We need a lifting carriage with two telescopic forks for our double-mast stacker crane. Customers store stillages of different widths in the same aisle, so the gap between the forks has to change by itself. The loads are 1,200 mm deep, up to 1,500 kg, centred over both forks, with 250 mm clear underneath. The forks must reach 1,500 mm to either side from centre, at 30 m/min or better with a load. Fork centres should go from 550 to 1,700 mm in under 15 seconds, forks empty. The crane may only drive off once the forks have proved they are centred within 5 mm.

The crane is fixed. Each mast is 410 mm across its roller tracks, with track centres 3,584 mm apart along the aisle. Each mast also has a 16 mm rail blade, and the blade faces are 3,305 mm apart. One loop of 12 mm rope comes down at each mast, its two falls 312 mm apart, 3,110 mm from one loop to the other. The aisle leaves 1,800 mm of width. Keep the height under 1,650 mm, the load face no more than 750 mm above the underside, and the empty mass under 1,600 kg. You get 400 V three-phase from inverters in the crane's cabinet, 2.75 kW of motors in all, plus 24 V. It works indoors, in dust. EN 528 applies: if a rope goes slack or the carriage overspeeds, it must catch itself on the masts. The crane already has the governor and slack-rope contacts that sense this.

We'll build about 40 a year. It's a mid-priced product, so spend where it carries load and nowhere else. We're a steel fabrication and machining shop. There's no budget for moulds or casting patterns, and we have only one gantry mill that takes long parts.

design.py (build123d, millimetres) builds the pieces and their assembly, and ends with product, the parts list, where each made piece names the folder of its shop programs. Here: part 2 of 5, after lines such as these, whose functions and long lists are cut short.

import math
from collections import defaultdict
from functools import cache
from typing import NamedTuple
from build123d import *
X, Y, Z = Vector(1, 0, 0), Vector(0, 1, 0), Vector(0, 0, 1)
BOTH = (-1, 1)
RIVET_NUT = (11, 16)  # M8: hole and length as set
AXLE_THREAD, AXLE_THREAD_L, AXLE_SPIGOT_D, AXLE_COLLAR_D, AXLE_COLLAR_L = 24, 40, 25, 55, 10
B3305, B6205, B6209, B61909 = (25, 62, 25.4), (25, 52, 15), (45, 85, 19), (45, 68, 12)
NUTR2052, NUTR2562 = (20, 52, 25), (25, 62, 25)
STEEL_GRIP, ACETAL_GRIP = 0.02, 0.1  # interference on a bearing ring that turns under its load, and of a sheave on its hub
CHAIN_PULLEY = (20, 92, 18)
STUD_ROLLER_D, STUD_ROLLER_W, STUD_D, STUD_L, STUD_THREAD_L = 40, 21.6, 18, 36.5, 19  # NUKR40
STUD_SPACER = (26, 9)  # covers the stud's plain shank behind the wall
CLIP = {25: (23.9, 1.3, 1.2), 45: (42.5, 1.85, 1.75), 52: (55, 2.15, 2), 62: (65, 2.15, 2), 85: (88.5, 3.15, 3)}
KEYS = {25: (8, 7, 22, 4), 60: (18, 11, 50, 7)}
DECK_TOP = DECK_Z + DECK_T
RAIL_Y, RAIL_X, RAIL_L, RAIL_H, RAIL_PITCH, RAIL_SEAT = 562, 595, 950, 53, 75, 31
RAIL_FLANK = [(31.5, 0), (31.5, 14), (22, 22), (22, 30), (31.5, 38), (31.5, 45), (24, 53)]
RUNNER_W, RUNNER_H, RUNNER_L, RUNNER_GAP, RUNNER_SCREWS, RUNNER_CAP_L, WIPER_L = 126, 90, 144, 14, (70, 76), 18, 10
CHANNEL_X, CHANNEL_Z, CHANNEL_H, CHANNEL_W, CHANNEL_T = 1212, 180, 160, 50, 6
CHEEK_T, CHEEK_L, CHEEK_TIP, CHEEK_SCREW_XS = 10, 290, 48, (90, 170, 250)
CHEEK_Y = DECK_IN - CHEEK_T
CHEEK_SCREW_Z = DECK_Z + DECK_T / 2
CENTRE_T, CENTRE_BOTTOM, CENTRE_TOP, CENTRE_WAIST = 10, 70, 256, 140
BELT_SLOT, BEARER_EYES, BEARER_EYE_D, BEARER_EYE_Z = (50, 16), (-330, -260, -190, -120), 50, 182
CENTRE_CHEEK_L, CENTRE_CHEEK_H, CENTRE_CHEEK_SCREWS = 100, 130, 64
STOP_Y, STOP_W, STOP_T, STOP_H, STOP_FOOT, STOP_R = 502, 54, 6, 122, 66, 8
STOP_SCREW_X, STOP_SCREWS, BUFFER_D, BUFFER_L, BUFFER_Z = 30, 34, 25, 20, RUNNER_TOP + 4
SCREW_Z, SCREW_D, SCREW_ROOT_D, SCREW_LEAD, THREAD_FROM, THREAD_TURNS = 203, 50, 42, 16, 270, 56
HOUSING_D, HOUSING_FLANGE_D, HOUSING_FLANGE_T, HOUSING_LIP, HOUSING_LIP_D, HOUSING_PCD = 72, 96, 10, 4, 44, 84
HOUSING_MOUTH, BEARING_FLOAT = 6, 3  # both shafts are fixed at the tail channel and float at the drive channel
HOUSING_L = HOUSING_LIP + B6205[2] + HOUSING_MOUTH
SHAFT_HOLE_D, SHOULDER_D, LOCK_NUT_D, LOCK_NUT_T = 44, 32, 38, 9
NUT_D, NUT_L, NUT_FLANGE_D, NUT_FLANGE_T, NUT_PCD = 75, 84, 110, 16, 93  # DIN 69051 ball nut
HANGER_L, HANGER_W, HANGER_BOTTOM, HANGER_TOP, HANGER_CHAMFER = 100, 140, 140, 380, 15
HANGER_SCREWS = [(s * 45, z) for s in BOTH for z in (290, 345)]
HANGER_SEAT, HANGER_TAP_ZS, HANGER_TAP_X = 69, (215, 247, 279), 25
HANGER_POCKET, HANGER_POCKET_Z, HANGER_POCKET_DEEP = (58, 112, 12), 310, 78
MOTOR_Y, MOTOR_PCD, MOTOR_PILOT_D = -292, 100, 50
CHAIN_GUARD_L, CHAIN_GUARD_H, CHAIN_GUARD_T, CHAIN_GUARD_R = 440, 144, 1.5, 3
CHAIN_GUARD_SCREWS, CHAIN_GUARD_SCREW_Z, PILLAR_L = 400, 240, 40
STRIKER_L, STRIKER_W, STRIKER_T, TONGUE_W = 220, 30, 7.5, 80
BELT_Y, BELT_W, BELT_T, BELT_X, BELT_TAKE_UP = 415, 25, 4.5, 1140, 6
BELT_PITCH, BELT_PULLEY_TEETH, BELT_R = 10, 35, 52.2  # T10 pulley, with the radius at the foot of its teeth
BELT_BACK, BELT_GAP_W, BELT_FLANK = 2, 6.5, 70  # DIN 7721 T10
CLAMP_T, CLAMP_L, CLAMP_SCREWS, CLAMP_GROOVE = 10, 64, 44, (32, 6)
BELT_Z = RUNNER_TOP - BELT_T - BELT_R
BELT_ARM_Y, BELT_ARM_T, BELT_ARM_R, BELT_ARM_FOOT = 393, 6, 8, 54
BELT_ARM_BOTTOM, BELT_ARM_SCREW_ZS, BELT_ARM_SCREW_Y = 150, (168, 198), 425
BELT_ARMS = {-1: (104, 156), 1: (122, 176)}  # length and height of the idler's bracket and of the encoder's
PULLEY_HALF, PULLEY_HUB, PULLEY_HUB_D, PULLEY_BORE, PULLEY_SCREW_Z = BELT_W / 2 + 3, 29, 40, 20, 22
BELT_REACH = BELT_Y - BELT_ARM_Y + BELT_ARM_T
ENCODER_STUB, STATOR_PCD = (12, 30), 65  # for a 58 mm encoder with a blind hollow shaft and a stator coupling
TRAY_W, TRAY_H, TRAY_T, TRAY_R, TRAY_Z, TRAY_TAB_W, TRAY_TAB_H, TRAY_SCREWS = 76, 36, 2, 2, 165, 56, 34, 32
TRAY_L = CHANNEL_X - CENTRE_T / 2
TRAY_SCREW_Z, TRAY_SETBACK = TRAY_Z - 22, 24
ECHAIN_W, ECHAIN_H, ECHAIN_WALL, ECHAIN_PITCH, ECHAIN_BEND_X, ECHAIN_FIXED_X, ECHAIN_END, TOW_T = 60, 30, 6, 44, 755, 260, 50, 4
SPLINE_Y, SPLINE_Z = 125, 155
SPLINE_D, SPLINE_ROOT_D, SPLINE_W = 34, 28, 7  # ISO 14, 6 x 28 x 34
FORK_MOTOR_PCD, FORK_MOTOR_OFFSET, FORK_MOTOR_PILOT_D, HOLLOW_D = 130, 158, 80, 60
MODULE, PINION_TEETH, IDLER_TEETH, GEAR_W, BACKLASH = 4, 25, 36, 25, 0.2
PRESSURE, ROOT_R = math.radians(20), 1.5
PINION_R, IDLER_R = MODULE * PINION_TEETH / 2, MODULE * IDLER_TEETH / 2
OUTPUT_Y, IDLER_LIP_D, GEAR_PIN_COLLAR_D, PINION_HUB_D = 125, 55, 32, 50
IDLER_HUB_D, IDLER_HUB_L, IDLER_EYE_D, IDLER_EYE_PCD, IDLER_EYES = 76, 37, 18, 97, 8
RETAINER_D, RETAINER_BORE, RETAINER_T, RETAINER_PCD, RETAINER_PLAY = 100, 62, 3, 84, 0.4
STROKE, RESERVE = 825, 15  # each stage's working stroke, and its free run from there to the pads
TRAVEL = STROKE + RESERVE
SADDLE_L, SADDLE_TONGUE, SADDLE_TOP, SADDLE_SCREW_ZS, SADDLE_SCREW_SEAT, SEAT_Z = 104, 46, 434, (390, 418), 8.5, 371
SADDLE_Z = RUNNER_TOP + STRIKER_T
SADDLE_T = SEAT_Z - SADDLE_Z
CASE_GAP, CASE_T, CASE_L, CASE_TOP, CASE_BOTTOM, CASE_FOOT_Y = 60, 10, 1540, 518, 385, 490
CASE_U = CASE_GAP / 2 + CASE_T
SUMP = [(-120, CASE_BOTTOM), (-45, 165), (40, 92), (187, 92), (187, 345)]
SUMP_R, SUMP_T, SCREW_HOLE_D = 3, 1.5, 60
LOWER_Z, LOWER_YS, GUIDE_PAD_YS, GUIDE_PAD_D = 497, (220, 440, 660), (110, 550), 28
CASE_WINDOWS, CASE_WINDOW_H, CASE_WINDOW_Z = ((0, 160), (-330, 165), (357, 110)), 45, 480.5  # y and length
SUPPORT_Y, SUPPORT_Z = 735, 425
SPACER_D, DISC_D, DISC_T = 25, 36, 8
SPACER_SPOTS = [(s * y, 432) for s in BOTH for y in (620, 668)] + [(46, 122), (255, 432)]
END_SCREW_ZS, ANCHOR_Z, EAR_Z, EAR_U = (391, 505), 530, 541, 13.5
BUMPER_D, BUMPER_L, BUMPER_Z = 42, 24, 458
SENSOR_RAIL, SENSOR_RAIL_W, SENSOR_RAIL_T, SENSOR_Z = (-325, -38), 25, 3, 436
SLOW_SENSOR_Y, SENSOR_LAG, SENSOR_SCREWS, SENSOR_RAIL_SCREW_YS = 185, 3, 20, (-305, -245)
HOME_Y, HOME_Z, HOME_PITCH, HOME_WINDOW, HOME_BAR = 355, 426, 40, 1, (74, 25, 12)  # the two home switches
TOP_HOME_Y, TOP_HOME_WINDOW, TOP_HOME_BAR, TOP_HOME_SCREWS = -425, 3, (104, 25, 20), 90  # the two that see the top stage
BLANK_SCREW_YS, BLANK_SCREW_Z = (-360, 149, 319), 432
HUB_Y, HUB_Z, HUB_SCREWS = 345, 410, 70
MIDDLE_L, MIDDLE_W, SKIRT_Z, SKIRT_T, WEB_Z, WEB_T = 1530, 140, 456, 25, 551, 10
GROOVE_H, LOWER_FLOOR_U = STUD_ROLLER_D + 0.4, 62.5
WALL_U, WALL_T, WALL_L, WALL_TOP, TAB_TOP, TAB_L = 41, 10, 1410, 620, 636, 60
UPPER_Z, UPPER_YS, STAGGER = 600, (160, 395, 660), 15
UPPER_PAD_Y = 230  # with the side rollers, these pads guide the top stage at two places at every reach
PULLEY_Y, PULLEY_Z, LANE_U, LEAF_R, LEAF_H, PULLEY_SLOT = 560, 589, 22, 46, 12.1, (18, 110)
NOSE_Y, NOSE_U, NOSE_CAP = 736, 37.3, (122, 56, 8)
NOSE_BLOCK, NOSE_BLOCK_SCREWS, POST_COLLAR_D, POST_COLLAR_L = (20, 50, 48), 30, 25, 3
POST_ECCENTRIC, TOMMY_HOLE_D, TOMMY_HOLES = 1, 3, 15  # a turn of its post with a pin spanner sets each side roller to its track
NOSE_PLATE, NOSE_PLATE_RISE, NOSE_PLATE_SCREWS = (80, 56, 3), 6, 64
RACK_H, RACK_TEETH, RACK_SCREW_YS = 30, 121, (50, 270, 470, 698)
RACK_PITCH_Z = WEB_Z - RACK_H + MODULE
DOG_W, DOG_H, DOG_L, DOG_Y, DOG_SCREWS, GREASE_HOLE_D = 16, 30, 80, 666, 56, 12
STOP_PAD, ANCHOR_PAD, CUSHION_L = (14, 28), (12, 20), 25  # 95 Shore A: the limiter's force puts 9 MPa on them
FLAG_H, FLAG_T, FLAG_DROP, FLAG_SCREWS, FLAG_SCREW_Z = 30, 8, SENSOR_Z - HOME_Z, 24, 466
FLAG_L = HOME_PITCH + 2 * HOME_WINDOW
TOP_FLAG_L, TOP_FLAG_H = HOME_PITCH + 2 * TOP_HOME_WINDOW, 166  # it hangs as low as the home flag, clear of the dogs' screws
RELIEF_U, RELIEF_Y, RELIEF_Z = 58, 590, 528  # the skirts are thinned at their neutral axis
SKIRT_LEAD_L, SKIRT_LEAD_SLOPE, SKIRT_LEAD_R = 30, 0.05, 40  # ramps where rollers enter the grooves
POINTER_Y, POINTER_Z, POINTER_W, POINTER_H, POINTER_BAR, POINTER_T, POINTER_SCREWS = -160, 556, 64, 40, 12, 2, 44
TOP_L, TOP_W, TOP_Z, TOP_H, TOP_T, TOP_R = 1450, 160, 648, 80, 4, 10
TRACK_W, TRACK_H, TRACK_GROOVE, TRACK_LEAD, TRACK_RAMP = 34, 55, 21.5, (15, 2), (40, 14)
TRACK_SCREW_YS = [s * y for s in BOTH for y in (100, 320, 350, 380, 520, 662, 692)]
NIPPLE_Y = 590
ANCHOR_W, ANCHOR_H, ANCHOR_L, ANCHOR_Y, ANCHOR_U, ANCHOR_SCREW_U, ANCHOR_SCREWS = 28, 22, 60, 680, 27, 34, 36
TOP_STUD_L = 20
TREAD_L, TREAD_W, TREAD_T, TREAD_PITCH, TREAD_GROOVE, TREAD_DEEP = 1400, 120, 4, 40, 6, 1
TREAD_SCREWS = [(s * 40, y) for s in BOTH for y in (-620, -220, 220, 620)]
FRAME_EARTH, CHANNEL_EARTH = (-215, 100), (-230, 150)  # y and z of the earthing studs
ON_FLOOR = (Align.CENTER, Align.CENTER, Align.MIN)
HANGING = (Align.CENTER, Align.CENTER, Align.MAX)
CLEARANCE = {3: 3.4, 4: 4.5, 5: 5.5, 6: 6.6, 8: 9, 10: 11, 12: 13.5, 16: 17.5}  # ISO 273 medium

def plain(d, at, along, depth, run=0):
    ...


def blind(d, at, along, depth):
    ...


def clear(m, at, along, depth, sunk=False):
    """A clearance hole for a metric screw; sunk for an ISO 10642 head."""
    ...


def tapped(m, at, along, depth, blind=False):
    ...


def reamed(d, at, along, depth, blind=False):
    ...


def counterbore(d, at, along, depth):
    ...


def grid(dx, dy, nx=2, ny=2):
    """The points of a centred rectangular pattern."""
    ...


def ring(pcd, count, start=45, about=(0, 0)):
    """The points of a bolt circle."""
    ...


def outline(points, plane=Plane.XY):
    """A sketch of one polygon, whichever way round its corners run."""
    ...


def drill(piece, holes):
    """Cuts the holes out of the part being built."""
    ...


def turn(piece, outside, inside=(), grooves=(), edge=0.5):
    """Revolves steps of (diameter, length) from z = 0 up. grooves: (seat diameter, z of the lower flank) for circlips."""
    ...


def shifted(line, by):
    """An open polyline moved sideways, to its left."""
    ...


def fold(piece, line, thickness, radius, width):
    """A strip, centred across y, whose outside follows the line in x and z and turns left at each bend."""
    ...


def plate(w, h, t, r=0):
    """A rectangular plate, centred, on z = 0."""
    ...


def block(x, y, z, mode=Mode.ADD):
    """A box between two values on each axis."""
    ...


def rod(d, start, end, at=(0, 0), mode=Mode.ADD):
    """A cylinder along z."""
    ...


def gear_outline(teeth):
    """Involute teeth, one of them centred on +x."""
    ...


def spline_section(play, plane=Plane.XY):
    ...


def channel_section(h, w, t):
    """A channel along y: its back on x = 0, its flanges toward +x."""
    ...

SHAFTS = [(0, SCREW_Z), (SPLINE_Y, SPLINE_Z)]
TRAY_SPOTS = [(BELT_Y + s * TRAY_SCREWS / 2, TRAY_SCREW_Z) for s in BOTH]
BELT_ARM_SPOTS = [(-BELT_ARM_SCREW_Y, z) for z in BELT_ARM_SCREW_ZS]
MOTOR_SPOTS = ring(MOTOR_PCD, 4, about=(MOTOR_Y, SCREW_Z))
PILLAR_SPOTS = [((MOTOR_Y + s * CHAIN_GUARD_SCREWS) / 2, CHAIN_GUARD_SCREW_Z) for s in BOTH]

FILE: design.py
def end_channel(piece, end, more):
    """The cross channel at that end in x. Its holes are listed by their y and z in the carriage."""
    holes = [(plain, SHAFT_HOLE_D, p) for p in SHAFTS] + [(tapped, 6, p) for shaft in SHAFTS for p in ring(HOUSING_PCD, 4, about=shaft)]
    holes += [(tapped, 6, p) for p in TRAY_SPOTS + BELT_ARM_SPOTS] + more
    with BuildPart() as channel:
        extrude(channel_section(CHANNEL_H, CHANNEL_W, CHANNEL_T), amount=CHEEK_Y, both=True)
        drill(piece, [kind(d, (0, end * y, z - CHANNEL_Z), X, CHANNEL_T) for kind, d, (y, z) in holes])
    return channel.part


def make_drive_channel():
    return end_channel("drive_channel", -1, [(plain, MOTOR_PILOT_D, (MOTOR_Y, SCREW_Z))] + [(clear, 6, p) for p in MOTOR_SPOTS]
                       + [(tapped, 6, p) for p in PILLAR_SPOTS])


def make_tail_channel():
    return end_channel("tail_channel", 1, [(tapped, 4, CHANNEL_EARTH)])


def make_chain_guard():
    """Its face is on z = 0; its two ends are folded back toward the channel's web."""
    half = CHAIN_GUARD_L / 2
    with BuildPart() as guard:
        fold("chain_guard", [(-half, PILLAR_L), (-half, 0), (half, 0), (half, PILLAR_L)], CHAIN_GUARD_T, CHAIN_GUARD_R, CHAIN_GUARD_H)
        drill("chain_guard", [clear(6, (s * CHAIN_GUARD_SCREWS / 2, CHAIN_GUARD_SCREW_Z - CHANNEL_Z, 0), Z, CHAIN_GUARD_T) for s in BOTH])
    return guard.part


def make_channel_cheek():
    top = CHANNEL_H / 2
    with BuildPart() as cheek:
        with BuildSketch() as sketch:
            Polygon((0, -top), (CHANNEL_W, -top), (CHEEK_L, top - CHEEK_TIP), (CHEEK_L, top), (0, top), align=None)
            fillet(sketch.vertices(), 2)
        extrude(amount=CHEEK_T)
        drill("channel_cheek", [clear(10, (x, CHEEK_SCREW_Z - CHANNEL_Z, CHEEK_T), -Z, CHEEK_T) for x in CHEEK_SCREW_XS])
    return cheek.part


FORK_MOTOR_SPOTS = ring(FORK_MOTOR_PCD, 4, about=(SPLINE_Y, SPLINE_Z))
SENSOR_MAST_Y, SENSOR_MAST_W, SENSOR_MAST_T, SENSOR_MAST_ZS = -160, 140, 4, (210, 450)
SENSOR_MAST_SPOTS = [(SENSOR_MAST_Y + s * 30, 232) for s in BOTH]
RACK_EYE_Y, RACK_EYE_Z, RACK_AIM = 58, 375, (1050, 720)  # the beams pass under the carriage's own pallet and meet one in the bay
#: y, z and the way it looks.
PHOTO_EYES = [(SENSOR_MAST_Y, 435, Z)] + [
    (y, RACK_EYE_Z, Vector(0, s * RACK_AIM[0] - y, RACK_AIM[1] - RACK_EYE_Z).normalized()) for s in BOTH for y in [SENSOR_MAST_Y + s * RACK_EYE_Y]]
CENTRE_HUB_Z = 315


def make_centre_bearer():
    with BuildPart() as bearer:
        with BuildSketch():
            Polygon((-CHEEK_Y, CENTRE_TOP), (-CHEEK_Y, CENTRE_WAIST), (-CENTRE_BOTTOM, CENTRE_WAIST), (SCREW_D, CENTRE_BOTTOM),
                    (2 * SPLINE_Y, CENTRE_BOTTOM), (CHEEK_Y, CENTRE_WAIST - CENTRE_T), (CHEEK_Y, CENTRE_TOP), align=None)
            with Locations((-BELT_Y, BELT_Z - BELT_R - BELT_T / 2)):
                SlotOverall(*BELT_SLOT, mode=Mode.SUBTRACT)
        extrude(amount=CENTRE_T)
        holes = [(plain, SCREW_HOLE_D, SHAFTS[0]), (plain, FORK_MOTOR_PILOT_D + 0.3, SHAFTS[1])] + [(plain, BEARER_EYE_D, (y, BEARER_EYE_Z)) for y in BEARER_EYES]
        holes += [(clear, 10, p) for p in FORK_MOTOR_SPOTS] + [(clear, 6, p) for p in TRAY_SPOTS] + [(tapped, 6, p) for p in SENSOR_MAST_SPOTS]
        drill("centre_bearer", [kind(d, (*p, CENTRE_T), -Z, CENTRE_T) for kind, d, p in holes])
    return bearer.part


CENTRE_CHEEK_Z = CENTRE_TOP - CENTRE_CHEEK_H / 2


def make_centre_cheek():
    with BuildPart() as cheek:
        plate(CENTRE_CHEEK_L, CENTRE_CHEEK_H, CHEEK_T, 3)
        drill("centre_cheek", [clear(10, (s * CENTRE_CHEEK_SCREWS / 2, CHEEK_SCREW_Z - CENTRE_CHEEK_Z, CHEEK_T), -Z, CHEEK_T) for s in BOTH])
    return cheek.part


def make_sensor_mast():
    bottom, top = SENSOR_MAST_ZS
    with BuildPart() as mast:
        with BuildSketch(), Locations((SENSOR_MAST_Y, (bottom + top) / 2)):
            RectangleRounded(SENSOR_MAST_W, top - bottom, 5)
        extrude(amount=SENSOR_MAST_T)
        taps = [(y + s * SENSOR_SCREWS / 2 * look.Z, z - s * SENSOR_SCREWS / 2 * look.Y) for y, z, look in PHOTO_EYES for s in BOTH]
        taps += [(SENSOR_MAST_Y + s * HUB_SCREWS / 2, CENTRE_HUB_Z) for s in BOTH]
        drill("sensor_mast", [clear(6, (*p, SENSOR_MAST_T), -Z, SENSOR_MAST_T) for p in SENSOR_MAST_SPOTS]
              + [tapped(4, (*p, SENSOR_MAST_T), -Z, SENSOR_MAST_T) for p in taps])
    return mast.part


STATOR_SPOTS = grid(0, STATOR_PCD, 1, 2)
PULLEY_HOUSING_L = HOUSING_L + B6205[2]


def flanged_housing(piece, length):
    """For 6205 bearings. Its lip, on z = 0, is tapped for an encoder."""
    with BuildPart() as housing:
        turn(piece, [(HOUSING_D, length - HOUSING_FLANGE_T), (HOUSING_FLANGE_D, HOUSING_FLANGE_T)],
             [(HOUSING_LIP_D, HOUSING_LIP), (B6205[1], length - HOUSING_LIP)], [(B6205[1], length - HOUSING_MOUTH)])
        drill(piece, [clear(6, (*p, length), -Z, HOUSING_FLANGE_T) for p in ring(HOUSING_PCD, 4)] + [tapped(3, (*p, 0), Z, 7, blind=True) for p in STATOR_SPOTS])
    return housing.part


def make_bearing_housing():
    return flanged_housing("bearing_housing", HOUSING_L)


def make_pulley_housing():
    return flanged_housing("pulley_housing", PULLEY_HOUSING_L)


def make_pulley_shaft():
    seat = B6205[0]
    with BuildPart() as shaft:
        turn("pulley_shaft", [(ENCODER_STUB[0] - 0.02, ENCODER_STUB[1]), (seat + STEEL_GRIP / 2, PULLEY_HOUSING_L - HOUSING_MOUTH),
                              (SHOULDER_D, HOUSING_MOUTH + BELT_REACH - PULLEY_HALF), (PULLEY_BORE - 0.02, PULLEY_HALF + PULLEY_HUB)],
             grooves=[(seat, ENCODER_STUB[1] + HOUSING_LIP - CLIP[seat][1])])
    return shaft.part


LIMIT_SPOT = (16, 62)  # of a limit switch on a stop: from its middle, above the deck


def make_stop_bracket():
    """Its face is on x = 0 and looks toward -x."""
    with BuildPart() as stop:
        fold("stop_bracket", [(0, STOP_H), (0, 0), (STOP_FOOT, 0)], STOP_T, STOP_R, STOP_W)
        drill("stop_bracket", [tapped(6, (0, 0, BUFFER_Z - DECK_TOP), X, STOP_T)]
              + [clear(8, (STOP_SCREW_X, s * STOP_SCREWS / 2, 0), Z, STOP_T) for s in BOTH]
              + [plain(8.5, (0, s * LIMIT_SPOT[0], LIMIT_SPOT[1]), X, STOP_T) for s in BOTH])
    return stop.part


def make_stop_rib():
    heel, top = STOP_T + STOP_R + 2, BUFFER_Z - DECK_TOP - 8
    with BuildPart() as rib:
        with BuildSketch():
            Polygon((heel, STOP_T), (STOP_FOOT, STOP_T), (STOP_FOOT, 2 * STOP_T), (2 * STOP_T, top), (STOP_T, top), (STOP_T, heel), align=None)
        extrude(amount=STOP_T)
    return rib.part


def belt_bracket(piece, end, more):
    """An angle: one leg on the channel's back (z = 0), the other (x = 0) beside the pulley. more: holes about the pulley's axis."""
    length, height = BELT_ARMS[end]
    middle = BELT_ARM_BOTTOM + height / 2
    axis = Vector(0, end * (BELT_Z - middle), CHANNEL_X - BELT_X)
    with BuildPart() as bracket:
        fold(piece, [(0, length), (0, 0), (BELT_ARM_FOOT, 0)], BELT_ARM_T, BELT_ARM_R, height)
        drill(piece, [clear(6, (BELT_ARM_SCREW_Y - BELT_ARM_Y + BELT_ARM_T, end * (z - middle), 0), Z, BELT_ARM_T) for z in BELT_ARM_SCREW_ZS]
              + [hole._replace(at=axis + hole.at) for hole in more])
    return bracket.part


def make_idler_bracket():
    return belt_bracket("idler_bracket", -1, [plain(12.5, (0, 0, 0), X, BELT_ARM_T, BELT_TAKE_UP)])


def make_encoder_bracket():
    return belt_bracket("encoder_bracket", 1, [plain(SHAFT_HOLE_D, (0, 0, 0), X, BELT_ARM_T)] + [tapped(6, (0, *p), X, BELT_ARM_T) for p in ring(HOUSING_PCD, 4)])


def make_cable_tray():
    """A trough along x on z = 0, with a tab folded down at each end."""
    tab_line = [(TRAY_L / 2, -TRAY_TAB_H), (TRAY_L / 2, TRAY_T), (-TRAY_L / 2, TRAY_T), (-TRAY_L / 2, -TRAY_TAB_H)]
    with BuildPart() as tray:
        fold("cable_tray", tab_line, TRAY_T, TRAY_R, TRAY_TAB_W)
        with BuildSketch(Plane.YZ):
            with Locations((0, TRAY_H)):
                RectangleRounded(TRAY_W, 2 * TRAY_H, TRAY_R + TRAY_T)
                RectangleRounded(TRAY_W - 2 * TRAY_T, 2 * (TRAY_H - TRAY_T), TRAY_R, mode=Mode.SUBTRACT)
                Rectangle(2 * TRAY_W, 2 * TRAY_H, align=(Align.CENTER, Align.MIN), mode=Mode.SUBTRACT)
        extrude(amount=TRAY_L / 2 - TRAY_SETBACK, both=True)
        drill("cable_tray", [clear(6, (ECHAIN_FIXED_X - CHANNEL_X + TRAY_L / 2, s * CLAMP_SCREWS / 2, 0), Z, TRAY_T) for s in BOTH]
              + [clear(6, (end * TRAY_L / 2, s * TRAY_SCREWS / 2, TRAY_SCREW_Z - TRAY_Z), -end * X, TRAY_T) for end in BOTH for s in BOTH])
    return tray.part


def make_saddle():
    with BuildPart() as saddle:
        plate(SADDLE_L, RUNNER_W, SADDLE_T)
        plate(CASE_GAP - 0.1, SADDLE_TONGUE, SADDLE_TOP - SADDLE_Z)
        chamfer(saddle.edges().group_by(Axis.Z)[-1], 1)
        spots = grid(*RUNNER_SCREWS)  # size 65 block
        drill("saddle", [counterbore(26, (*p, SADDLE_T), -Z, SADDLE_T - SADDLE_SCREW_SEAT) for p in spots] + [clear(16, (*p, SADDLE_T), -Z, SADDLE_T) for p in spots]
              + [tapped(12, (s * (CASE_GAP - 0.1) / 2, 0, z - SADDLE_Z), -s * X, 19, blind=True) for s in BOTH for z in SADDLE_SCREW_ZS])
    return saddle.part


def make_striker():
    """Lies, ground flat, between block and saddle. Its arms meet the buffers; its tongue, toward -y, takes the belt clamp or the energy chain."""
    reach = RAIL_Y - BELT_Y
    with BuildPart() as striker:
        with BuildSketch() as sketch:
            Rectangle(RUNNER_L, RUNNER_W)
            Rectangle(TONGUE_W, reach + CLAMP_L / 2, align=(Align.CENTER, Align.MAX))
            with Locations((0, STOP_Y - RAIL_Y)):
                Rectangle(STRIKER_L, STRIKER_W)
            fillet(sketch.vertices(), 3)
        extrude(amount=STRIKER_T)
        drill("striker", [clear(16, (*p, STRIKER_T), -Z, STRIKER_T) for p in grid(*RUNNER_SCREWS)]
              + [tapped(6, (0, s * CLAMP_SCREWS / 2 - reach, STRIKER_T), -Z, STRIKER_T) for s in BOTH])
    return striker.part


CLAMP_GROOVES = grid(BELT_PITCH, 0, TONGUE_W // BELT_PITCH, 1)


def make_belt_clamp():
    """Its lands seat on the striker's tongue, and its grooves take four teeth of each end of the belt."""
    with BuildPart() as clamp:
        plate(TONGUE_W, CLAMP_L, CLAMP_T, 3)
        block((-TONGUE_W, TONGUE_W), (-BELT_W / 2 - 0.5, BELT_W / 2 + 0.5), (CLAMP_T - BELT_BACK, CLAMP_T), Mode.SUBTRACT)
        with BuildSketch(Plane.XY.offset(CLAMP_T)), Locations(*CLAMP_GROOVES):
            SlotOverall(*CLAMP_GROOVE, rotation=90)
        extrude(amount=-BELT_T, mode=Mode.SUBTRACT)
        drill("belt_clamp", [clear(6, (*p, CLAMP_T), -Z, CLAMP_T) for p in grid(0, CLAMP_SCREWS, 1, 2)])
    return clamp.part


NUT_SPOTS = [p for k, p in enumerate(ring(NUT_PCD, 12, 45)) if k % 6 < 4]  # DIN 69051, hole pattern 2


def make_nut_housing():
    """x and y are the carriage's y and z; z = 0 lies on the fork's side plate."""
    with BuildPart() as housing:
        with BuildSketch() as sketch:
            with Locations((0, HANGER_BOTTOM)):
                Rectangle(HANGER_W, HANGER_TOP - HANGER_BOTTOM, align=(Align.CENTER, Align.MIN))
            chamfer(sketch.vertices().group_by(Axis.Y)[-1], HANGER_CHAMFER)
            with Locations((0, SCREW_Z)):
                Circle(NUT_D / 2 + 0.25, mode=Mode.SUBTRACT)
        extrude(amount=HANGER_L)
        with BuildSketch(), Locations((0, HANGER_POCKET_Z)):
            RectangleRounded(*HANGER_POCKET)
        extrude(amount=HANGER_POCKET_DEEP, mode=Mode.SUBTRACT)
        drill("nut_housing", [clear(10, (*p, 0), Z, HANGER_SEAT) for p in HANGER_SCREWS]
              + [counterbore(18, (*p, HANGER_L), -Z, HANGER_L - HANGER_SEAT) for p in HANGER_SCREWS]
              + [tapped(10, (x, SCREW_Z + y, HANGER_L), -Z, 22, blind=True) for x, y in NUT_SPOTS]
              + [counterbore(16, (s * HANGER_W / 2, z, HANGER_TAP_X), -s * X, 6) for s in BOTH for z in HANGER_TAP_ZS])
    return housing.part


# ======================================================================== Fork: fixed stage

def gear_train():
    """y, z, teeth and the angle of a tooth for the pinion, the low and the centre idler, and the two that drive the rack."""
    top = RACK_PITCH_Z - IDLER_R
    centre = Vector(0, top - math.sqrt(4 * IDLER_R ** 2 - OUTPUT_Y ** 2))
    pinion = Vector(SPLINE_Y, SPLINE_Z)
    span = (pinion - centre).length
    way = (pinion - centre) / span
    run = (4 * IDLER_R ** 2 - (IDLER_R + PINION_R) ** 2 + span ** 2) / (2 * span)
    low = centre + way * run + Z.cross(way) * math.sqrt(4 * IDLER_R ** 2 - run ** 2)

    def meshed(gear, at, teeth):
        line = math.atan2(at.Y - gear[1], at.X - gear[0])
        return at.X, at.Y, teeth, line + math.pi + math.pi / teeth - (gear[3] - line) * gear[2] / teeth

    far = (OUTPUT_Y, top, IDLER_TEETH, math.pi / 2 + (OUTPUT_Y - math.pi * MODULE / 2) / IDLER_R)
    middle = meshed(far, centre, IDLER_TEETH)
    lower = meshed(middle, low, IDLER_TEETH)
    return {"pinion": meshed(lower, pinion, PINION_TEETH), "low idler": lower, "centre idler": middle,
            "far idler": far, "near idler": meshed(middle, Vector(-OUTPUT_Y, top), IDLER_TEETH)}


GEARS = gear_train()
IDLER_SPOTS = [gear[:2] for name, gear in GEARS.items() if name != "pinion"]
END_SENSOR_Y = STROKE + SENSOR_LAG - MIDDLE_L / 2
# Each switch of a fork: its side, what lies between it and the side plate, y and z
FORK_SENSORS = [(-1, SENSOR_RAIL_T, -SLOW_SENSOR_Y, SENSOR_Z), (-1, SENSOR_RAIL_T, -END_SENSOR_Y, SENSOR_Z), (-1, 0, END_SENSOR_Y, SENSOR_Z),
                (1, 0, SLOW_SENSOR_Y, SENSOR_Z), *[(1, HOME_BAR[2], HOME_Y + s * HOME_PITCH / 2, HOME_Z) for s in BOTH]]
TOP_SENSORS = [(-1, TOP_HOME_BAR[2], TOP_HOME_Y + s * HOME_PITCH / 2, HOME_Z) for s in BOTH]  # screwed to their bar, not to the plate
CASE_TAB_Y = TRAVEL - (DOG_Y - DOG_L / 2 - CUSHION_L)
CASE_TAB_TOP = WEB_Z - 3


def sump_screws():
    """A point on the gear case's edge, and the way out, for each screw of its guard."""
    spots = []
    for a, b, share in ((SUMP[0], SUMP[1], 0.2), (SUMP[0], SUMP[1], 0.65), (SUMP[3], SUMP[4], 0.5), (SUMP[3], SUMP[4], 0.85)):
        run = Vector(b) - Vector(a)
        spots.append((Vector(a) + run * share, -Z.cross(run.normalized())))
    return spots


def case_plate(piece, side):
    """A side plate of the fixed stage. x and y are the carriage's y and z, and z its x."""
    end, rise = CASE_L / 2, CASE_BOTTOM - SEAT_Z
    tab = sorted((side * CASE_TAB_Y, side * (CASE_TAB_Y + TAB_L)), reverse=True)
    with BuildPart() as case:
        with BuildSketch() as sketch:
            Polygon((-end, SEAT_Z), (-CASE_FOOT_Y, SEAT_Z), (rise - CASE_FOOT_Y, CASE_BOTTOM), *SUMP, (SUMP[4][0] + CASE_BOTTOM - SUMP[4][1], CASE_BOTTOM),
                    (CASE_FOOT_Y - rise, CASE_BOTTOM), (CASE_FOOT_Y, SEAT_Z), (end, SEAT_Z), (end, CASE_TOP),
                    (tab[0], CASE_TOP), (tab[0], CASE_TAB_TOP), (tab[1], CASE_TAB_TOP), (tab[1], CASE_TOP), (-end, CASE_TOP), align=None)
            fillet([v for v in sketch.vertices() if v.Y < SCREW_Z], 2 * SUMP_R)
            with Locations((SPLINE_Y, SPLINE_Z)):
                Circle(B61909[1] / 2, mode=Mode.SUBTRACT)
            for y, length in CASE_WINDOWS:
                with Locations((side * y, CASE_WINDOW_Z)):
                    RectangleRounded(length, CASE_WINDOW_H, 12, mode=Mode.SUBTRACT)
        extrude(amount=CASE_T)
        holes = [(plain, SCREW_HOLE_D, (0, SCREW_Z))]
        holes += [(reamed, NUTR2562[0], (s * SUPPORT_Y, SUPPORT_Z)) for s in BOTH]
        holes += [(reamed, STUD_D, (s * y, LOWER_Z)) for s in BOTH for y in LOWER_YS]
        holes += [(tapped, 8, (s * y, LOWER_Z)) for s in BOTH for y in GUIDE_PAD_YS]
        holes += [(clear, 10, p) for p in SPACER_SPOTS] + [(tapped, 10, p) for p in HANGER_SCREWS]
        holes += [(clear, 12, (s * RAIL_Y, z)) for s in BOTH for z in SADDLE_SCREW_ZS]
        holes += [(tapped, 5, p) for p in ring(RETAINER_PCD, 4, about=(SPLINE_Y, SPLINE_Z))]
        holes += [(tapped, 4, (y + s * SENSOR_SCREWS / 2, z)) for hand, _, y, z in FORK_SENSORS if hand == side for s in BOTH]
        if side < 0:
            holes += [(tapped, 5, (y, BLANK_SCREW_Z)) for y in BLANK_SCREW_YS]
            holes += [(tapped, 5, (TOP_HOME_Y + s * TOP_HOME_SCREWS / 2, HOME_Z)) for s in BOTH]
            holes += [(tapped, 4, (HUB_Y + s * HUB_SCREWS / 2, HUB_Z)) for s in BOTH] + [(tapped, 5, (y, SENSOR_Z)) for y in SENSOR_RAIL_SCREW_YS]
        drill(piece, [kind(d, (*p, CASE_T * (side > 0)), -side * Z, CASE_T) for kind, d, p in holes]
              + [reamed(B3305[0], (*p, CASE_T * (side < 0)), side * Z, CASE_T) for p in IDLER_SPOTS]
              + [tapped(5, (s * end, z, CASE_T / 2), -s * X, 17, blind=True) for s in BOTH for z in END_SCREW_ZS]
              + [tapped(5, at + Z * CASE_T / 2, -out, 10, blind=True) for at, out in sump_screws()])
    return case.part


def make_sensor_side_plate():
    return case_plate("sensor_side_plate", -1)


def make_plain_side_plate():
    return case_plate("plain_side_plate", 1)


def make_gear_guard():
    start = Vector(SUMP[0]) + (Vector(SUMP[1]) - Vector(SUMP[0])).normalized() * CASE_T
    line = [(start.X, start.Y), *SUMP[1:4], (SUMP[4][0], SUMP[4][1] - CASE_T)]
    with BuildPart() as guard:
        fold("gear_guard", shifted(line, -SUMP_T), SUMP_T, SUMP_R, 2 * CASE_U)
        drill("gear_guard", [plain(6, (at.X + out.X * SUMP_T, s * (CASE_U - CASE_T / 2), at.Y + out.Y * SUMP_T), -Vector(out.X, 0, out.Y), SUMP_T)
                             for at, out in sump_screws() for s in BOTH])
    return guard.part


def make_fork_end_plate():
    """Its ear takes a leaf chain's anchor bolt, and the rack, the dog and the other chain pass beside it."""
    with BuildPart() as end:
        with BuildSketch():
            Polygon((-CASE_U, SEAT_Z), (CASE_U, SEAT_Z), (CASE_U, CASE_TOP), (-EAR_U, CASE_TOP), (-EAR_U, EAR_Z), (-CASE_U, EAR_Z), align=None)
        extrude(amount=CASE_T)
        drill("fork_end_plate", [clear(5, (s * (CASE_U - CASE_T / 2), z, CASE_T), -Z, CASE_T) for s in BOTH for z in END_SCREW_ZS]
              + [plain(8.5, (-LANE_U, ANCHOR_Z, CASE_T), -Z, CASE_T), tapped(8, (0, BUMPER_Z, CASE_T), -Z, CASE_T)])
    return end.part


def tapped_bar(piece, d, length):
    with BuildPart() as bar:
        turn(piece, [(d, length)])
        drill(piece, [tapped(10, (0, 0, 0), Z, 20, blind=True), tapped(10, (0, 0, length), -Z, 20, blind=True)])
    return bar.part


def make_case_spacer():
    return tapped_bar("case_spacer", SPACER_D, CASE_GAP)


SUPPORT_AXLE_L = 2 * (CASE_U + NUTR2562[2]) - 1


def make_support_axle():
    return tapped_bar("support_axle", NUTR2562[0] - 0.03, SUPPORT_AXLE_L)


def make_end_disc():
    with BuildPart() as disc:
        turn("end_disc", [(DISC_D, DISC_T)], edge=1)
        drill("end_disc", [clear(10, (0, 0, DISC_T), -Z, DISC_T, sunk=True)])
    return disc.part


def make_stud_spacer():
    with BuildPart() as spacer:
        turn("stud_spacer", [STUD_SPACER], [(STUD_D + 0.2, STUD_SPACER[1])])
    return spacer.part


SHIM_T, GUIDE_PAD_SEAT = 1, 9  # the shim is peeled until the pad has its 0.2 of play
GUIDE_PAD_L = LOWER_FLOOR_U - CASE_U - SHIM_T - 0.2


def make_guide_pad():
    with BuildPart() as pad:
        turn("guide_pad", [(GUIDE_PAD_D, GUIDE_PAD_L)], edge=2)
        drill("guide_pad", [clear(8, (0, 0, GUIDE_PAD_L), -Z, GUIDE_PAD_L), counterbore(15, (0, 0, GUIDE_PAD_L), -Z, GUIDE_PAD_L - GUIDE_PAD_SEAT)])
    return pad.part


GEAR_SLEEVE_L = (CASE_GAP - B3305[2]) / 2


def make_gear_pin():
    seat = B3305[0] - 0.03
    with BuildPart() as pin:
        turn("gear_pin", [(seat, CASE_T), (GEAR_PIN_COLLAR_D, GEAR_SLEEVE_L), (seat, B3305[2] + GEAR_SLEEVE_L + CASE_T)])
    return pin.part


def make_gear_sleeve():
    with BuildPart() as sleeve:
        turn("gear_sleeve", [(GEAR_PIN_COLLAR_D, GEAR_SLEEVE_L)], [(B3305[0] + 0.1, GEAR_SLEEVE_L)])
    return sleeve.part


IDLER_LIP, IDLER_STEP = (IDLER_HUB_L - B3305[2]) / 2, (IDLER_HUB_L - GEAR_W) / 2


def make_idler_gear():
    """Its double-row bearing bears 20 kN; a jam of one fork alone brings 17 kN before the limiter slips."""
    hub = (IDLER_HUB_D, IDLER_STEP)
    with BuildPart() as gear:
        turn("idler_gear", [hub, (2 * (IDLER_R + MODULE), GEAR_W), hub], [(IDLER_LIP_D, IDLER_LIP), (B3305[1] - STEEL_GRIP, IDLER_HUB_L - IDLER_LIP)],
             [(B3305[1], IDLER_LIP + B3305[2])])
        extrude(gear_outline(IDLER_TEETH), amount=IDLER_HUB_L, mode=Mode.INTERSECT)
        drill("idler_gear", [plain(IDLER_EYE_D, (*p, IDLER_STEP + GEAR_W), -Z, GEAR_W) for p in ring(IDLER_EYE_PCD, IDLER_EYES, 0)])
    return gear.part


PINION_L = 2 * (CASE_U - RETAINER_PLAY)


def make_pinion():
    journal, hub = (B61909[0] + STEEL_GRIP, B61909[2]), (PINION_HUB_D, (PINION_L - GEAR_W) / 2 - B61909[2])
    with BuildPart() as pinion:
        turn("pinion", [journal, hub, (2 * (PINION_R + MODULE), GEAR_W), hub, journal], [(SPLINE_ROOT_D, PINION_L)])
        extrude(gear_outline(PINION_TEETH), amount=PINION_L, mode=Mode.INTERSECT)
        extrude(spline_section(0), amount=PINION_L, mode=Mode.SUBTRACT)
    return pinion.part


def make_bearing_retainer():
    with BuildPart() as retainer:
        Cylinder(RETAINER_D / 2, RETAINER_T, align=ON_FLOOR)
        drill("bearing_retainer", [plain(RETAINER_BORE, (0, 0, RETAINER_T), -Z, RETAINER_T)]
              + [clear(5, (*p, RETAINER_T), -Z, RETAINER_T) for p in ring(RETAINER_PCD, 4)])
    return retainer.part


def make_sensor_rail():
    start, end = SENSOR_RAIL
    with BuildPart() as rail:
        with BuildSketch(), Locations(((start + end) / 2, 0)):
            RectangleRounded(end - start, SENSOR_RAIL_W, 2)
        extrude(amount=SENSOR_RAIL_T)
        drill("sensor_rail", [clear(5, (y, 0, SENSOR_RAIL_T), -Z, SENSOR_RAIL_T) for y in SENSOR_RAIL_SCREW_YS]
              + [clear(4, (y + s * SENSOR_SCREWS / 2, 0, SENSOR_RAIL_T), -Z, SENSOR_RAIL_T) for y in (-SLOW_SENSOR_Y, -END_SENSOR_Y) for s in BOTH])
    return rail.part

def make_home_bar():
    """Stands the home switches out beyond the skirt, under the flag."""
    with BuildPart() as bar:
        plate(*HOME_BAR, 3)
        drill("home_bar", [clear(4, (s * HOME_PITCH / 2 + k * SENSOR_SCREWS / 2, 0, HOME_BAR[2]), -Z, HOME_BAR[2]) for s in BOTH for k in BOTH])
    return bar.part


def make_top_home_bar():
    """Stands two switches out under the top stage's flag."""
    thickness = TOP_HOME_BAR[2]
    with BuildPart() as bar:
        plate(*TOP_HOME_BAR, 3)
        drill("top_home_bar", [clear(5, (s * TOP_HOME_SCREWS / 2, 0, thickness), -Z, thickness) for s in BOTH]
              + [tapped(4, (s * HOME_PITCH / 2 + k * SENSOR_SCREWS / 2, 0, thickness), -Z, 10, blind=True) for s in BOTH for k in BOTH])
    return bar.part


# ======================================================================== Fork: middle and top stages

WEB_TOP = WEB_Z + WEB_T
SKIRT_U = MIDDLE_W / 2 - SKIRT_T
WALL_TAB_Y = TRAVEL - (ANCHOR_Y - ANCHOR_L / 2 - CUSHION_L)
SLOT_U = WALL_U - WALL_T - PULLEY_SLOT[0] / 2
DOG_Z = WEB_Z - DOG_H / 2


def upper_rollers(side):
    """The y of each stud roller on that wall; the two rows are staggered so that their nuts pass."""
    return [s * y + side * STAGGER for s in BOTH for y in UPPER_YS]


SKIRT_LEAD_U, SKIRT_LEAD_Y, SKIRT_LEAD_RUN = LOWER_FLOOR_U - SKIRT_LEAD_R - 0.5, MIDDLE_L / 2 - SKIRT_LEAD_L, SKIRT_LEAD_L + SKIRT_LEAD_R


def make_middle_stage():
    """One piece: grooved skirts that ride over the fixed stage, a web, and two walls that carry the top stage's rollers."""
    whole = (-MIDDLE_L / 2, MIDDLE_L / 2)
    with BuildPart() as stage:
        block((-MIDDLE_W / 2, MIDDLE_W / 2), whole, (SKIRT_Z, WEB_TOP))
        block((-SKIRT_U, SKIRT_U), whole, (SKIRT_Z, WEB_Z), Mode.SUBTRACT)
        block((-LOWER_FLOOR_U, LOWER_FLOOR_U), whole, (LOWER_Z - GROOVE_H / 2, LOWER_Z + GROOVE_H / 2), Mode.SUBTRACT)
        holes = [reamed(10, (0, 0, WEB_TOP), -Z, WEB_T)]  # one dowel, so that the rack may grow in hardening
        for side in BOTH:
            for end, up in grid(2, 2):
                ramp = Vector(0, end, up * SKIRT_LEAD_SLOPE) * SKIRT_LEAD_RUN
                with BuildSketch(Plane.XY.offset(LOWER_Z + up * GROOVE_H / 2)), Locations((side * SKIRT_LEAD_U, end * SKIRT_LEAD_Y)):
                    Circle(SKIRT_LEAD_R)
                    Rectangle(2 * SKIRT_LEAD_R, SKIRT_LEAD_RUN, align=(Align.CENTER, Align.MIN if end > 0 else Align.MAX))
                extrude(amount=ramp.length, dir=ramp.normalized(), mode=Mode.SUBTRACT)
            with BuildSketch(Plane.XY.offset(RELIEF_Z)), Locations((side * (RELIEF_U - SKIRT_LEAD_R), 0)):
                SlotCenterToCenter(2 * RELIEF_Y, 2 * SKIRT_LEAD_R, rotation=90)
            extrude(amount=WEB_Z - RELIEF_Z, mode=Mode.SUBTRACT)
            wall = (side * (WALL_U - WALL_T), side * WALL_U)
            block(wall, (-WALL_L / 2, WALL_L / 2), (WEB_TOP, WALL_TOP))
            block(wall, (-side * WALL_TAB_Y, -side * (WALL_TAB_Y + TAB_L)), (WALL_TOP, TAB_TOP))
            with BuildSketch(Plane.XY.offset(WEB_Z)), Locations((side * SLOT_U, -side * PULLEY_Y)):
                SlotOverall(PULLEY_SLOT[1], PULLEY_SLOT[0], rotation=90)
            extrude(amount=WEB_T, mode=Mode.SUBTRACT)
            holes += [reamed(STUD_D, (side * WALL_U, y, UPPER_Z), -side * X, WALL_T) for y in upper_rollers(side)]
            holes += [reamed(CHAIN_PULLEY[0], (side * WALL_U, s * PULLEY_Y, PULLEY_Z), -side * X, WALL_T) for s in BOTH]
            holes += [tapped(8, (side * WALL_U, s * UPPER_PAD_Y, UPPER_Z), -side * X, WALL_T) for s in BOTH]
            holes += [clear(8, (side * MIDDLE_W / 2, -side * DOG_Y + s * DOG_SCREWS / 2, DOG_Z), -side * X, SKIRT_T) for s in BOTH]
            holes.append(reamed(10, (side * MIDDLE_W / 2, -side * DOG_Y, DOG_Z), -side * X, SKIRT_T))
            holes.append(plain(GREASE_HOLE_D, (side * MIDDLE_W / 2, side * LOWER_YS[-1], LOWER_Z), -side * X, MIDDLE_W / 2 - LOWER_FLOOR_U))  # to grease the stud rollers
            holes.append(tapped(4, (MIDDLE_W / 2, HOME_Y + side * FLAG_SCREWS / 2, FLAG_SCREW_Z), -X, 10, blind=True))
            holes += [tapped(8, (0, side * NOSE_Y + s * NOSE_BLOCK_SCREWS / 2, WEB_TOP), -Z, WEB_T) for s in BOTH]
            holes += [clear(10, (0, side * y, WEB_TOP), -Z, WEB_T) for y in RACK_SCREW_YS]
            holes.append(tapped(4, (-MIDDLE_W / 2, POINTER_Y + side * POINTER_SCREWS / 2, POINTER_Z), X, 10, blind=True))
        drill("middle_stage", holes)
    return stage.part


RACK_L = RACK_TEETH * math.pi * MODULE


def make_rack():
    """Along y, its pitch line on z = 0 and its teeth down."""
    pitch, slope = math.pi * MODULE, math.tan(PRESSURE)
    half = pitch / 4 - BACKLASH / 2
    tooth = [(-half - 1.25 * MODULE * slope, 1.25 * MODULE), (-half + MODULE * slope, -MODULE), (half - MODULE * slope, -MODULE), (half + 1.25 * MODULE * slope, 1.25 * MODULE)]
    teeth = [(pitch * (k - RACK_TEETH // 2) + y, z) for k in range(RACK_TEETH) for y, z in tooth]
    back = RACK_H - MODULE
    with BuildPart() as rack:
        with BuildSketch(Plane.YZ):
            Polygon((-RACK_L / 2, back), (-RACK_L / 2, 1.25 * MODULE), *teeth, (RACK_L / 2, 1.25 * MODULE), (RACK_L / 2, back), align=None)
        extrude(amount=GEAR_W / 2, both=True)
        drill("rack", [tapped(10, (0, s * y, back), -Z, 12.5, blind=True) for s in BOTH for y in RACK_SCREW_YS]
              + [reamed(10, (0, 0, back), -Z, 13, blind=True)])
    return rack.part


PULLEY_PIN_L = 2 * WALL_U - 1  # it ends inside the walls, clear of the tracks


def make_pulley_pin():
    with BuildPart() as pin:
        turn("pulley_pin", [(CHAIN_PULLEY[0] - 0.03, PULLEY_PIN_L)])
    return pin.part


PULLEY_SLEEVE_L = 2 * (WALL_U - WALL_T) - CHAIN_PULLEY[2] - 0.2


def make_pulley_sleeve():
    with BuildPart() as sleeve:
        turn("pulley_sleeve", [(SHOULDER_D, PULLEY_SLEEVE_L)], [(CHAIN_PULLEY[0] + 0.1, PULLEY_SLEEVE_L)])
        drill("pulley_sleeve", [tapped(6, (SHOULDER_D / 2, 0, PULLEY_SLEEVE_L / 2), -X, (SHOULDER_D - CHAIN_PULLEY[0]) / 2 + 1)])
    return sleeve.part


NOSE_BLOCK_SPOTS, NOSE_POST_SPOTS = grid(0, NOSE_BLOCK_SCREWS, 1, 2), grid(2 * NOSE_U, 0, 2, 1)


def make_nose_block():
    with BuildPart() as body:
        plate(*NOSE_BLOCK)
        drill("nose_block", [clear(8, (*p, NOSE_BLOCK[2]), -Z, NOSE_BLOCK[2]) for p in NOSE_BLOCK_SPOTS])
    return body.part


def make_nose_post():
    """Hangs a side roller under the nose cap, so that the track's lower lip passes beneath it."""
    journal = NUTR2052[2] - 0.3
    with BuildPart() as body:
        turn("nose_post", [(POST_COLLAR_D, POST_COLLAR_L), (NUTR2052[0] - 0.03, journal)])
        drill("nose_post", [tapped(8, (0, -POST_ECCENTRIC, POST_COLLAR_L + journal), -Z, POST_COLLAR_L + journal)]
              + [blind(TOMMY_HOLE_D, (*p, 0), Z, POST_COLLAR_L) for p in grid(TOMMY_HOLES, 0, 2, 1)])
    return body.part


def make_nose_cap():
    with BuildPart() as cap:
        plate(*NOSE_CAP, 12)
        drill("nose_cap", [clear(8, (*p, NOSE_CAP[2]), -Z, NOSE_CAP[2], sunk=True) for p in NOSE_BLOCK_SPOTS + NOSE_POST_SPOTS]
              + [tapped(4, (s * NOSE_PLATE_SCREWS / 2, NOSE_CAP[1] / 2, NOSE_CAP[2] / 2), -Y, 11, blind=True) for s in BOTH])
    return cap.part


def make_nose_plate():
    """Hangs from the nose cap's edge and closes the gap between the side rollers."""
    width, height, thickness = NOSE_PLATE
    with BuildPart() as nose:
        with BuildSketch(), Locations((0, NOSE_PLATE_RISE - height / 2)):
            RectangleRounded(width, height, 3)
        extrude(amount=thickness)
        drill("nose_plate", [clear(4, (*p, thickness), -Z, thickness) for p in grid(NOSE_PLATE_SCREWS, 0, 2, 1)])
    return nose.part


def make_home_flag():
    with BuildPart() as flag:
        with BuildSketch(), Locations((0, SKIRT_Z - FLAG_DROP - FLAG_SCREW_Z)):
            Rectangle(FLAG_L, FLAG_H, align=(Align.CENTER, Align.MIN))
        extrude(amount=FLAG_T)
        drill("home_flag", [clear(4, (*p, FLAG_T), -Z, FLAG_T) for p in grid(FLAG_SCREWS, 0, 2, 1)])
    return flag.part


def make_top_flag():
    """Hangs from the top stage's side, past the middle stage."""
    with BuildPart() as flag:
        with BuildSketch(), Locations((0, SKIRT_Z - FLAG_DROP - UPPER_Z)):
            Rectangle(TOP_FLAG_L, TOP_FLAG_H, align=(Align.CENTER, Align.MIN))
        extrude(amount=FLAG_T)
        drill("top_flag", [clear(4, (*p, FLAG_T), -Z, FLAG_T) for p in grid(FLAG_SCREWS, 0, 2, 1)])
    return flag.part


def make_stop_dog():
    with BuildPart() as dog:
        Box(DOG_W, DOG_L, DOG_H)
        drill("stop_dog", [tapped(8, (DOG_W / 2, s * DOG_SCREWS / 2, 0), -X, DOG_W) for s in BOTH] + [reamed(10, (DOG_W / 2, 0, 0), -X, DOG_W)])
    return dog.part


def make_stop_pad():
    with BuildPart() as pad:
        plate(*STOP_PAD, CUSHION_L)
    return pad.part


def make_anchor_pad():
    with BuildPart() as pad:
        plate(*ANCHOR_PAD, CUSHION_L)
    return pad.part


def make_pointer():
    bar, neck = POINTER_BAR / 2, POINTER_W / 6
    with BuildPart() as pointer:
        with BuildSketch():
            RectangleRounded(POINTER_W, POINTER_BAR, 2)
            Polygon((-neck, -bar), (-2, bar - POINTER_H), (2, bar - POINTER_H), (neck, -bar), align=None)
        extrude(amount=POINTER_T)
        drill("pointer", [clear(4, (*p, POINTER_T), -Z, POINTER_T) for p in grid(POINTER_SCREWS, 0, 2, 1)])
    return pointer.part


ANCHOR_SPOTS = [(side * ANCHOR_SCREW_U, side * ANCHOR_Y + s * ANCHOR_SCREWS / 2) for side in BOTH for s in BOTH]
ANCHOR_DOWELS = [(side * ANCHOR_SCREW_U, side * ANCHOR_Y) for side in BOTH]
ANCHOR_TOP_Z = TOP_Z - TOP_T - ANCHOR_H / 2
ANCHOR_RISE = PULLEY_Z + LEAF_R - ANCHOR_TOP_Z


def make_top_shell():
    half, bottom = TOP_W / 2, TOP_Z - TOP_H
    with BuildPart() as shell:
        fold("top_shell", [(half, bottom), (half, TOP_Z), (-half, TOP_Z), (-half, bottom)], TOP_T, TOP_R, TOP_L)
        drill("top_shell", [clear(10, (s * half, y, UPPER_Z), -s * X, TOP_T) for s in BOTH for y in TRACK_SCREW_YS]
              + [plain(20, (s * half, end * NIPPLE_Y, UPPER_Z), -s * X, TOP_T) for s in BOTH for end in BOTH]
              + [clear(4, (-half, TOP_HOME_Y + s * FLAG_SCREWS / 2, UPPER_Z), X, TOP_T) for s in BOTH]
              + [clear(5, (*p, TOP_Z), -Z, TOP_T, sunk=True) for p in ANCHOR_SPOTS] + [reamed(8, (*p, TOP_Z), -Z, TOP_T) for p in ANCHOR_DOWELS]
              + [tapped(4, (*p, TOP_Z), -Z, TOP_T) for p in TREAD_SCREWS])
    return shell.part


def make_anchor_block():
    with BuildPart() as anchor:
        Box(ANCHOR_W, ANCHOR_L, ANCHOR_H)
        drill("anchor_block", [tapped(8, (LANE_U - ANCHOR_U, -ANCHOR_L / 2, ANCHOR_RISE), Y, TOP_STUD_L + 3, blind=True),
                               reamed(8, (ANCHOR_SCREW_U - ANCHOR_U, 0, ANCHOR_H / 2), -Z, ANCHOR_H)]
              + [tapped(5, (ANCHOR_SCREW_U - ANCHOR_U, s * ANCHOR_SCREWS / 2, ANCHOR_H / 2), -Z, ANCHOR_H) for s in BOTH])
    return anchor.part


def make_top_track():
    end, race, (run, flare) = TOP_L / 2, GROOVE_H / 2, TRACK_LEAD
    mouth = [(end - run, -race), (end, -race - flare), (end, race + flare), (end - run, race)]
    with BuildPart() as track:
        plate(TOP_L, TRACK_H, TRACK_W)
        with BuildSketch(Plane.XY.offset(TRACK_W)):
            Polygon(*mouth, *[(-x, -y) for x, y in mouth], align=None)
        extrude(amount=-TRACK_GROOVE, mode=Mode.SUBTRACT)
        for way in BOTH:  # the floor leads the side rollers and the pads in
            ramp = Vector(way * run, 0, -flare)
            with BuildSketch(Plane.XY.offset(TRACK_W - TRACK_GROOVE)), Locations((way * (end - run + TRACK_RAMP[1] / 2), 0)):
                SlotOverall(*TRACK_RAMP, rotation=90)
                Rectangle(run, TRACK_RAMP[0], align=(Align.MIN if way > 0 else Align.MAX, Align.CENTER))
            extrude(amount=2 * ramp.length, dir=ramp.normalized(), mode=Mode.SUBTRACT)
        drill("top_track", [tapped(10, (x, 0, 0), Z, TRACK_W - TRACK_GROOVE) for x in TRACK_SCREW_YS]
              + [tapped(6, (end * NIPPLE_Y, 0, 0), Z, TRACK_W - TRACK_GROOVE) for end in BOTH]
              + [tapped(4, (TOP_HOME_Y + s * FLAG_SCREWS / 2, 0, 0), Z, TRACK_W - TRACK_GROOVE) for s in BOTH])  # for the top flag
    return track.part


TREAD_LINES = [TREAD_PITCH * k for k in range(-19, 20)]


def make_tread_plate():  # the chequer is milled, not rolled
    with BuildPart() as tread:
        plate(TREAD_W, TREAD_L, TREAD_T)
        for slant in (45, -45):
            with Locations(*[(0, y, TREAD_T) for y in TREAD_LINES]):
                Box(2 * TREAD_W, TREAD_GROOVE, TREAD_DEEP, rotation=(0, 0, slant), align=HANGING, mode=Mode.SUBTRACT)
        drill("tread_plate", [clear(4, (*p, TREAD_T), -Z, TREAD_T, sunk=True) for p in TREAD_SCREWS])
    return tread.part


# ======================================================================== Bought parts

# By thread: head diameter, head height, key
CAP_HEAD = {3: (5.5, 3, 2.5), 4: (7, 4, 3), 5: (8.5, 5, 4), 6: (10, 6, 5), 8: (13, 8, 6), 10: (16, 10, 8), 12: (18, 12, 10), 16: (24, 16, 14)}
BUTTON_HEAD = {4: (7.6, 2.2, 2.5), 5: (9.5, 2.75, 3), 6: (10.5, 3.3, 4), 10: (17.5, 5.5, 6)}
# By thread: across flats, bolt head, nut, thin nut
HEXAGON = {6: (10, 4, 5.2, 3.2), 8: (13, 5.3, 6.8, 4), 12: (18, 7.5, 10.8, 6), 16: (24, 10, 14.8, 8), 18: (27, 11.5, 15.8, 9), 24: (36, 15, 21.5, 12)}
WASHER = {4: (4.3, 9, 0.8), 8: (8.4, 24, 2), 12: (13, 24, 2.5), 16: (17, 30, 3), 24: (25, 44, 4)}
SPRING_WASHER = (12.2, 21.1, 2.5)  # DIN 127 M12, pressed flat
SMALL_KEY = {4: 2.5, 5: 3, 8: 5, 10: 6}


def hexagon(flats, start, end, mode=Mode.ADD):
    with BuildSketch(Plane.XY.offset(start)) as sketch:
        RegularPolygon(flats / 2, 6, major_radius=False)
    extrude(sketch.sketch, amount=end - start, mode=mode)


def make_cap_screw(m, length):
    d, h, key = CAP_HEAD[m]
    with BuildPart() as screw:
        rod(m, -length, 0)
        rod(d, 0, h)
        hexagon(key, h / 2, h, Mode.SUBTRACT)
    return screw.part


def make_button_screw(m, length):
    d, h, key = BUTTON_HEAD[m]
    with BuildPart() as screw:
        revolve(outline([(0, -length), (m / 2, -length), (m / 2, 0), (d / 2, 0), (0.45 * d, 0.4 * h), (0.22 * d, h), (0, h)], Plane.XZ), Axis.Z)
        hexagon(key, 0.4 * h, h, Mode.SUBTRACT)
    return screw.part


def make_sunk_screw(m, length):
    with BuildPart() as screw:
        revolve(outline([(0, -length), (m / 2, -length), (m / 2, -0.62 * m), (1.12 * m, 0), (0, 0)], Plane.XZ), Axis.Z)
        hexagon(SMALL_KEY[m], -0.4 * m, 0, Mode.SUBTRACT)
    return screw.part


def make_hex_bolt(m, length):
    with BuildPart() as bolt:
        rod(m, -length, 0)
        hexagon(HEXAGON[m][0], 0, HEXAGON[m][1])
    return bolt.part


def make_set_screw(m, length):
    with BuildPart() as screw:
        rod(m, -length, 0)
        hexagon(m / 2, -m / 2, 0, Mode.SUBTRACT)
    return screw.part


def make_nut(m, thin=False):
    with BuildPart() as nut:
        hexagon(HEXAGON[m][0], 0, HEXAGON[m][2 + thin])
        rod(m, 0, 2 * m, mode=Mode.SUBTRACT)
    return nut.part


def make_axle_nut():
    flats, _, height, _ = HEXAGON[AXLE_THREAD]
    with BuildPart() as nut:
        hexagon(flats, 0, height)
        rod(31, 0, 28.7)
        Hole(AXLE_THREAD / 2)
    return nut.part


def make_lock_nut():
    with BuildPart() as nut:
        rod(LOCK_NUT_D, 0, LOCK_NUT_T)
        Hole(B6205[0] / 2)
        with PolarLocations(LOCK_NUT_D / 2, 4):
            Box(4, 5, LOCK_NUT_T, align=ON_FLOOR, mode=Mode.SUBTRACT)
    return nut.part


def sleeve(bore, outside, length, start=0):
    with BuildPart() as body:
        rod(outside, start, start + length)
        rod(bore, start, start + length, mode=Mode.SUBTRACT)
    return body.part


def make_washer(m):
    return sleeve(*WASHER[m])


def make_pad_shim():
    return sleeve(CLEARANCE[8], GUIDE_PAD_D, SHIM_T)


def make_rivet_nut():  # its flush rim and its bulge are left out
    return sleeve(8, *RIVET_NUT, -RIVET_NUT[1])


def make_pillar(m, flats):
    with BuildPart() as pillar:
        hexagon(flats, 0, PILLAR_L)
        rod(m, -m - 2, 0)
        rod(m, PILLAR_L - 2 * m, PILLAR_L, mode=Mode.SUBTRACT)
    return pillar.part


EARTH_STUD = (-6, 14)


def make_earth_stud():
    with BuildPart() as stud:
        rod(4, *EARTH_STUD)
        hexagon(8, 0, 4)
        hexagon(7, 7, 10)
    return stud.part


def race(size):
    return size[0] + 0.32 * (size[1] - size[0])


def make_inner_ring(size):
    return sleeve(size[0], race(size), size[2])


def make_outer_ring(size, narrower=0):
    return sleeve(race(size) + 0.1, size[1], size[2] - narrower, narrower / 2)


def make_circlip(seat):
    groove, _, thickness = CLIP[seat]
    inner, outer = (groove, 1.14 * seat) if groove < seat else (0.9 * seat, groove)
    with BuildPart() as clip:
        with BuildSketch():
            Circle(outer / 2)
            Circle(inner / 2, mode=Mode.SUBTRACT)
            Rectangle(seat, seat / 8, align=(Align.MIN, Align.CENTER), mode=Mode.SUBTRACT)
        extrude(amount=thickness)
    return clip.part


def make_dowel(d, length):
    with BuildPart() as dowel:
        rod(d, 0, length)
        chamfer(dowel.edges().filter_by(GeomType.CIRCLE), d / 10)
    return dowel.part


def key_slot(shaft_d, z):
    """Cuts the seat of a parallel key, toward +x."""
    width, height, length, sink = KEYS[shaft_d]
    with BuildSketch(Plane.YZ.offset(shaft_d / 2 - sink)) as slot, Locations((0, z)):
        SlotOverall(length, width, rotation=90)
    extrude(slot.sketch, amount=height, mode=Mode.SUBTRACT)


def keyway(shaft_d, span):
    """Cuts the key's way along a hub, toward +x."""
    width, height, _, sink = KEYS[shaft_d]
    block((0, shaft_d / 2 - sink + height + 0.3), (-width / 2, width / 2), span, Mode.SUBTRACT)


def cross_hole(d, z, reach):
    """Cuts a radial hole, toward +x."""
    with Locations(Plane((0, 0, z), z_dir=X)):
        Cylinder(d / 2, reach, align=ON_FLOOR, mode=Mode.SUBTRACT)


def make_parallel_key(shaft_d):
    width, height, length, _ = KEYS[shaft_d]
    with BuildPart() as key:
        with BuildSketch(Plane.YZ):
            SlotOverall(length, width, rotation=90)
        extrude(amount=height)
    return key.part


def make_lifting_eye():  # to the sizes of DIN 580 M12
    with BuildPart() as eye:
        rod(12, -20.5, 0)
        Cone(15, 10, 10, align=ON_FLOOR)
        with Locations((0, 0, 28)):
            Torus(21, 6, rotation=(90, 0, 0))
    return eye.part


def make_grease_nipple():  # DIN 71412 A M6
    with BuildPart() as nipple:
        revolve(outline([(0, -5), (3, -5), (3, 0), (2, 7), (2, 8), (3.2, 10), (2, 12), (0, 12)], Plane.XZ), Axis.Z)
        hexagon(9, 0, 7)
    return nipple.part


def make_buffer(d, length, m):
    with BuildPart() as buffer:
        rod(d, 0, length)
        fillet(buffer.edges().sort_by(Axis.Z)[-1], d / 6)
        rod(m, -10, 0)
    return buffer.part


def rail_section(play=0):
    flank = [(y + play, z + play * (z > RAIL_H / 2 + 15)) for y, z in RAIL_FLANK]
    return outline(flank + [(-y, z) for y, z in flank[::-1]], Plane.YZ)
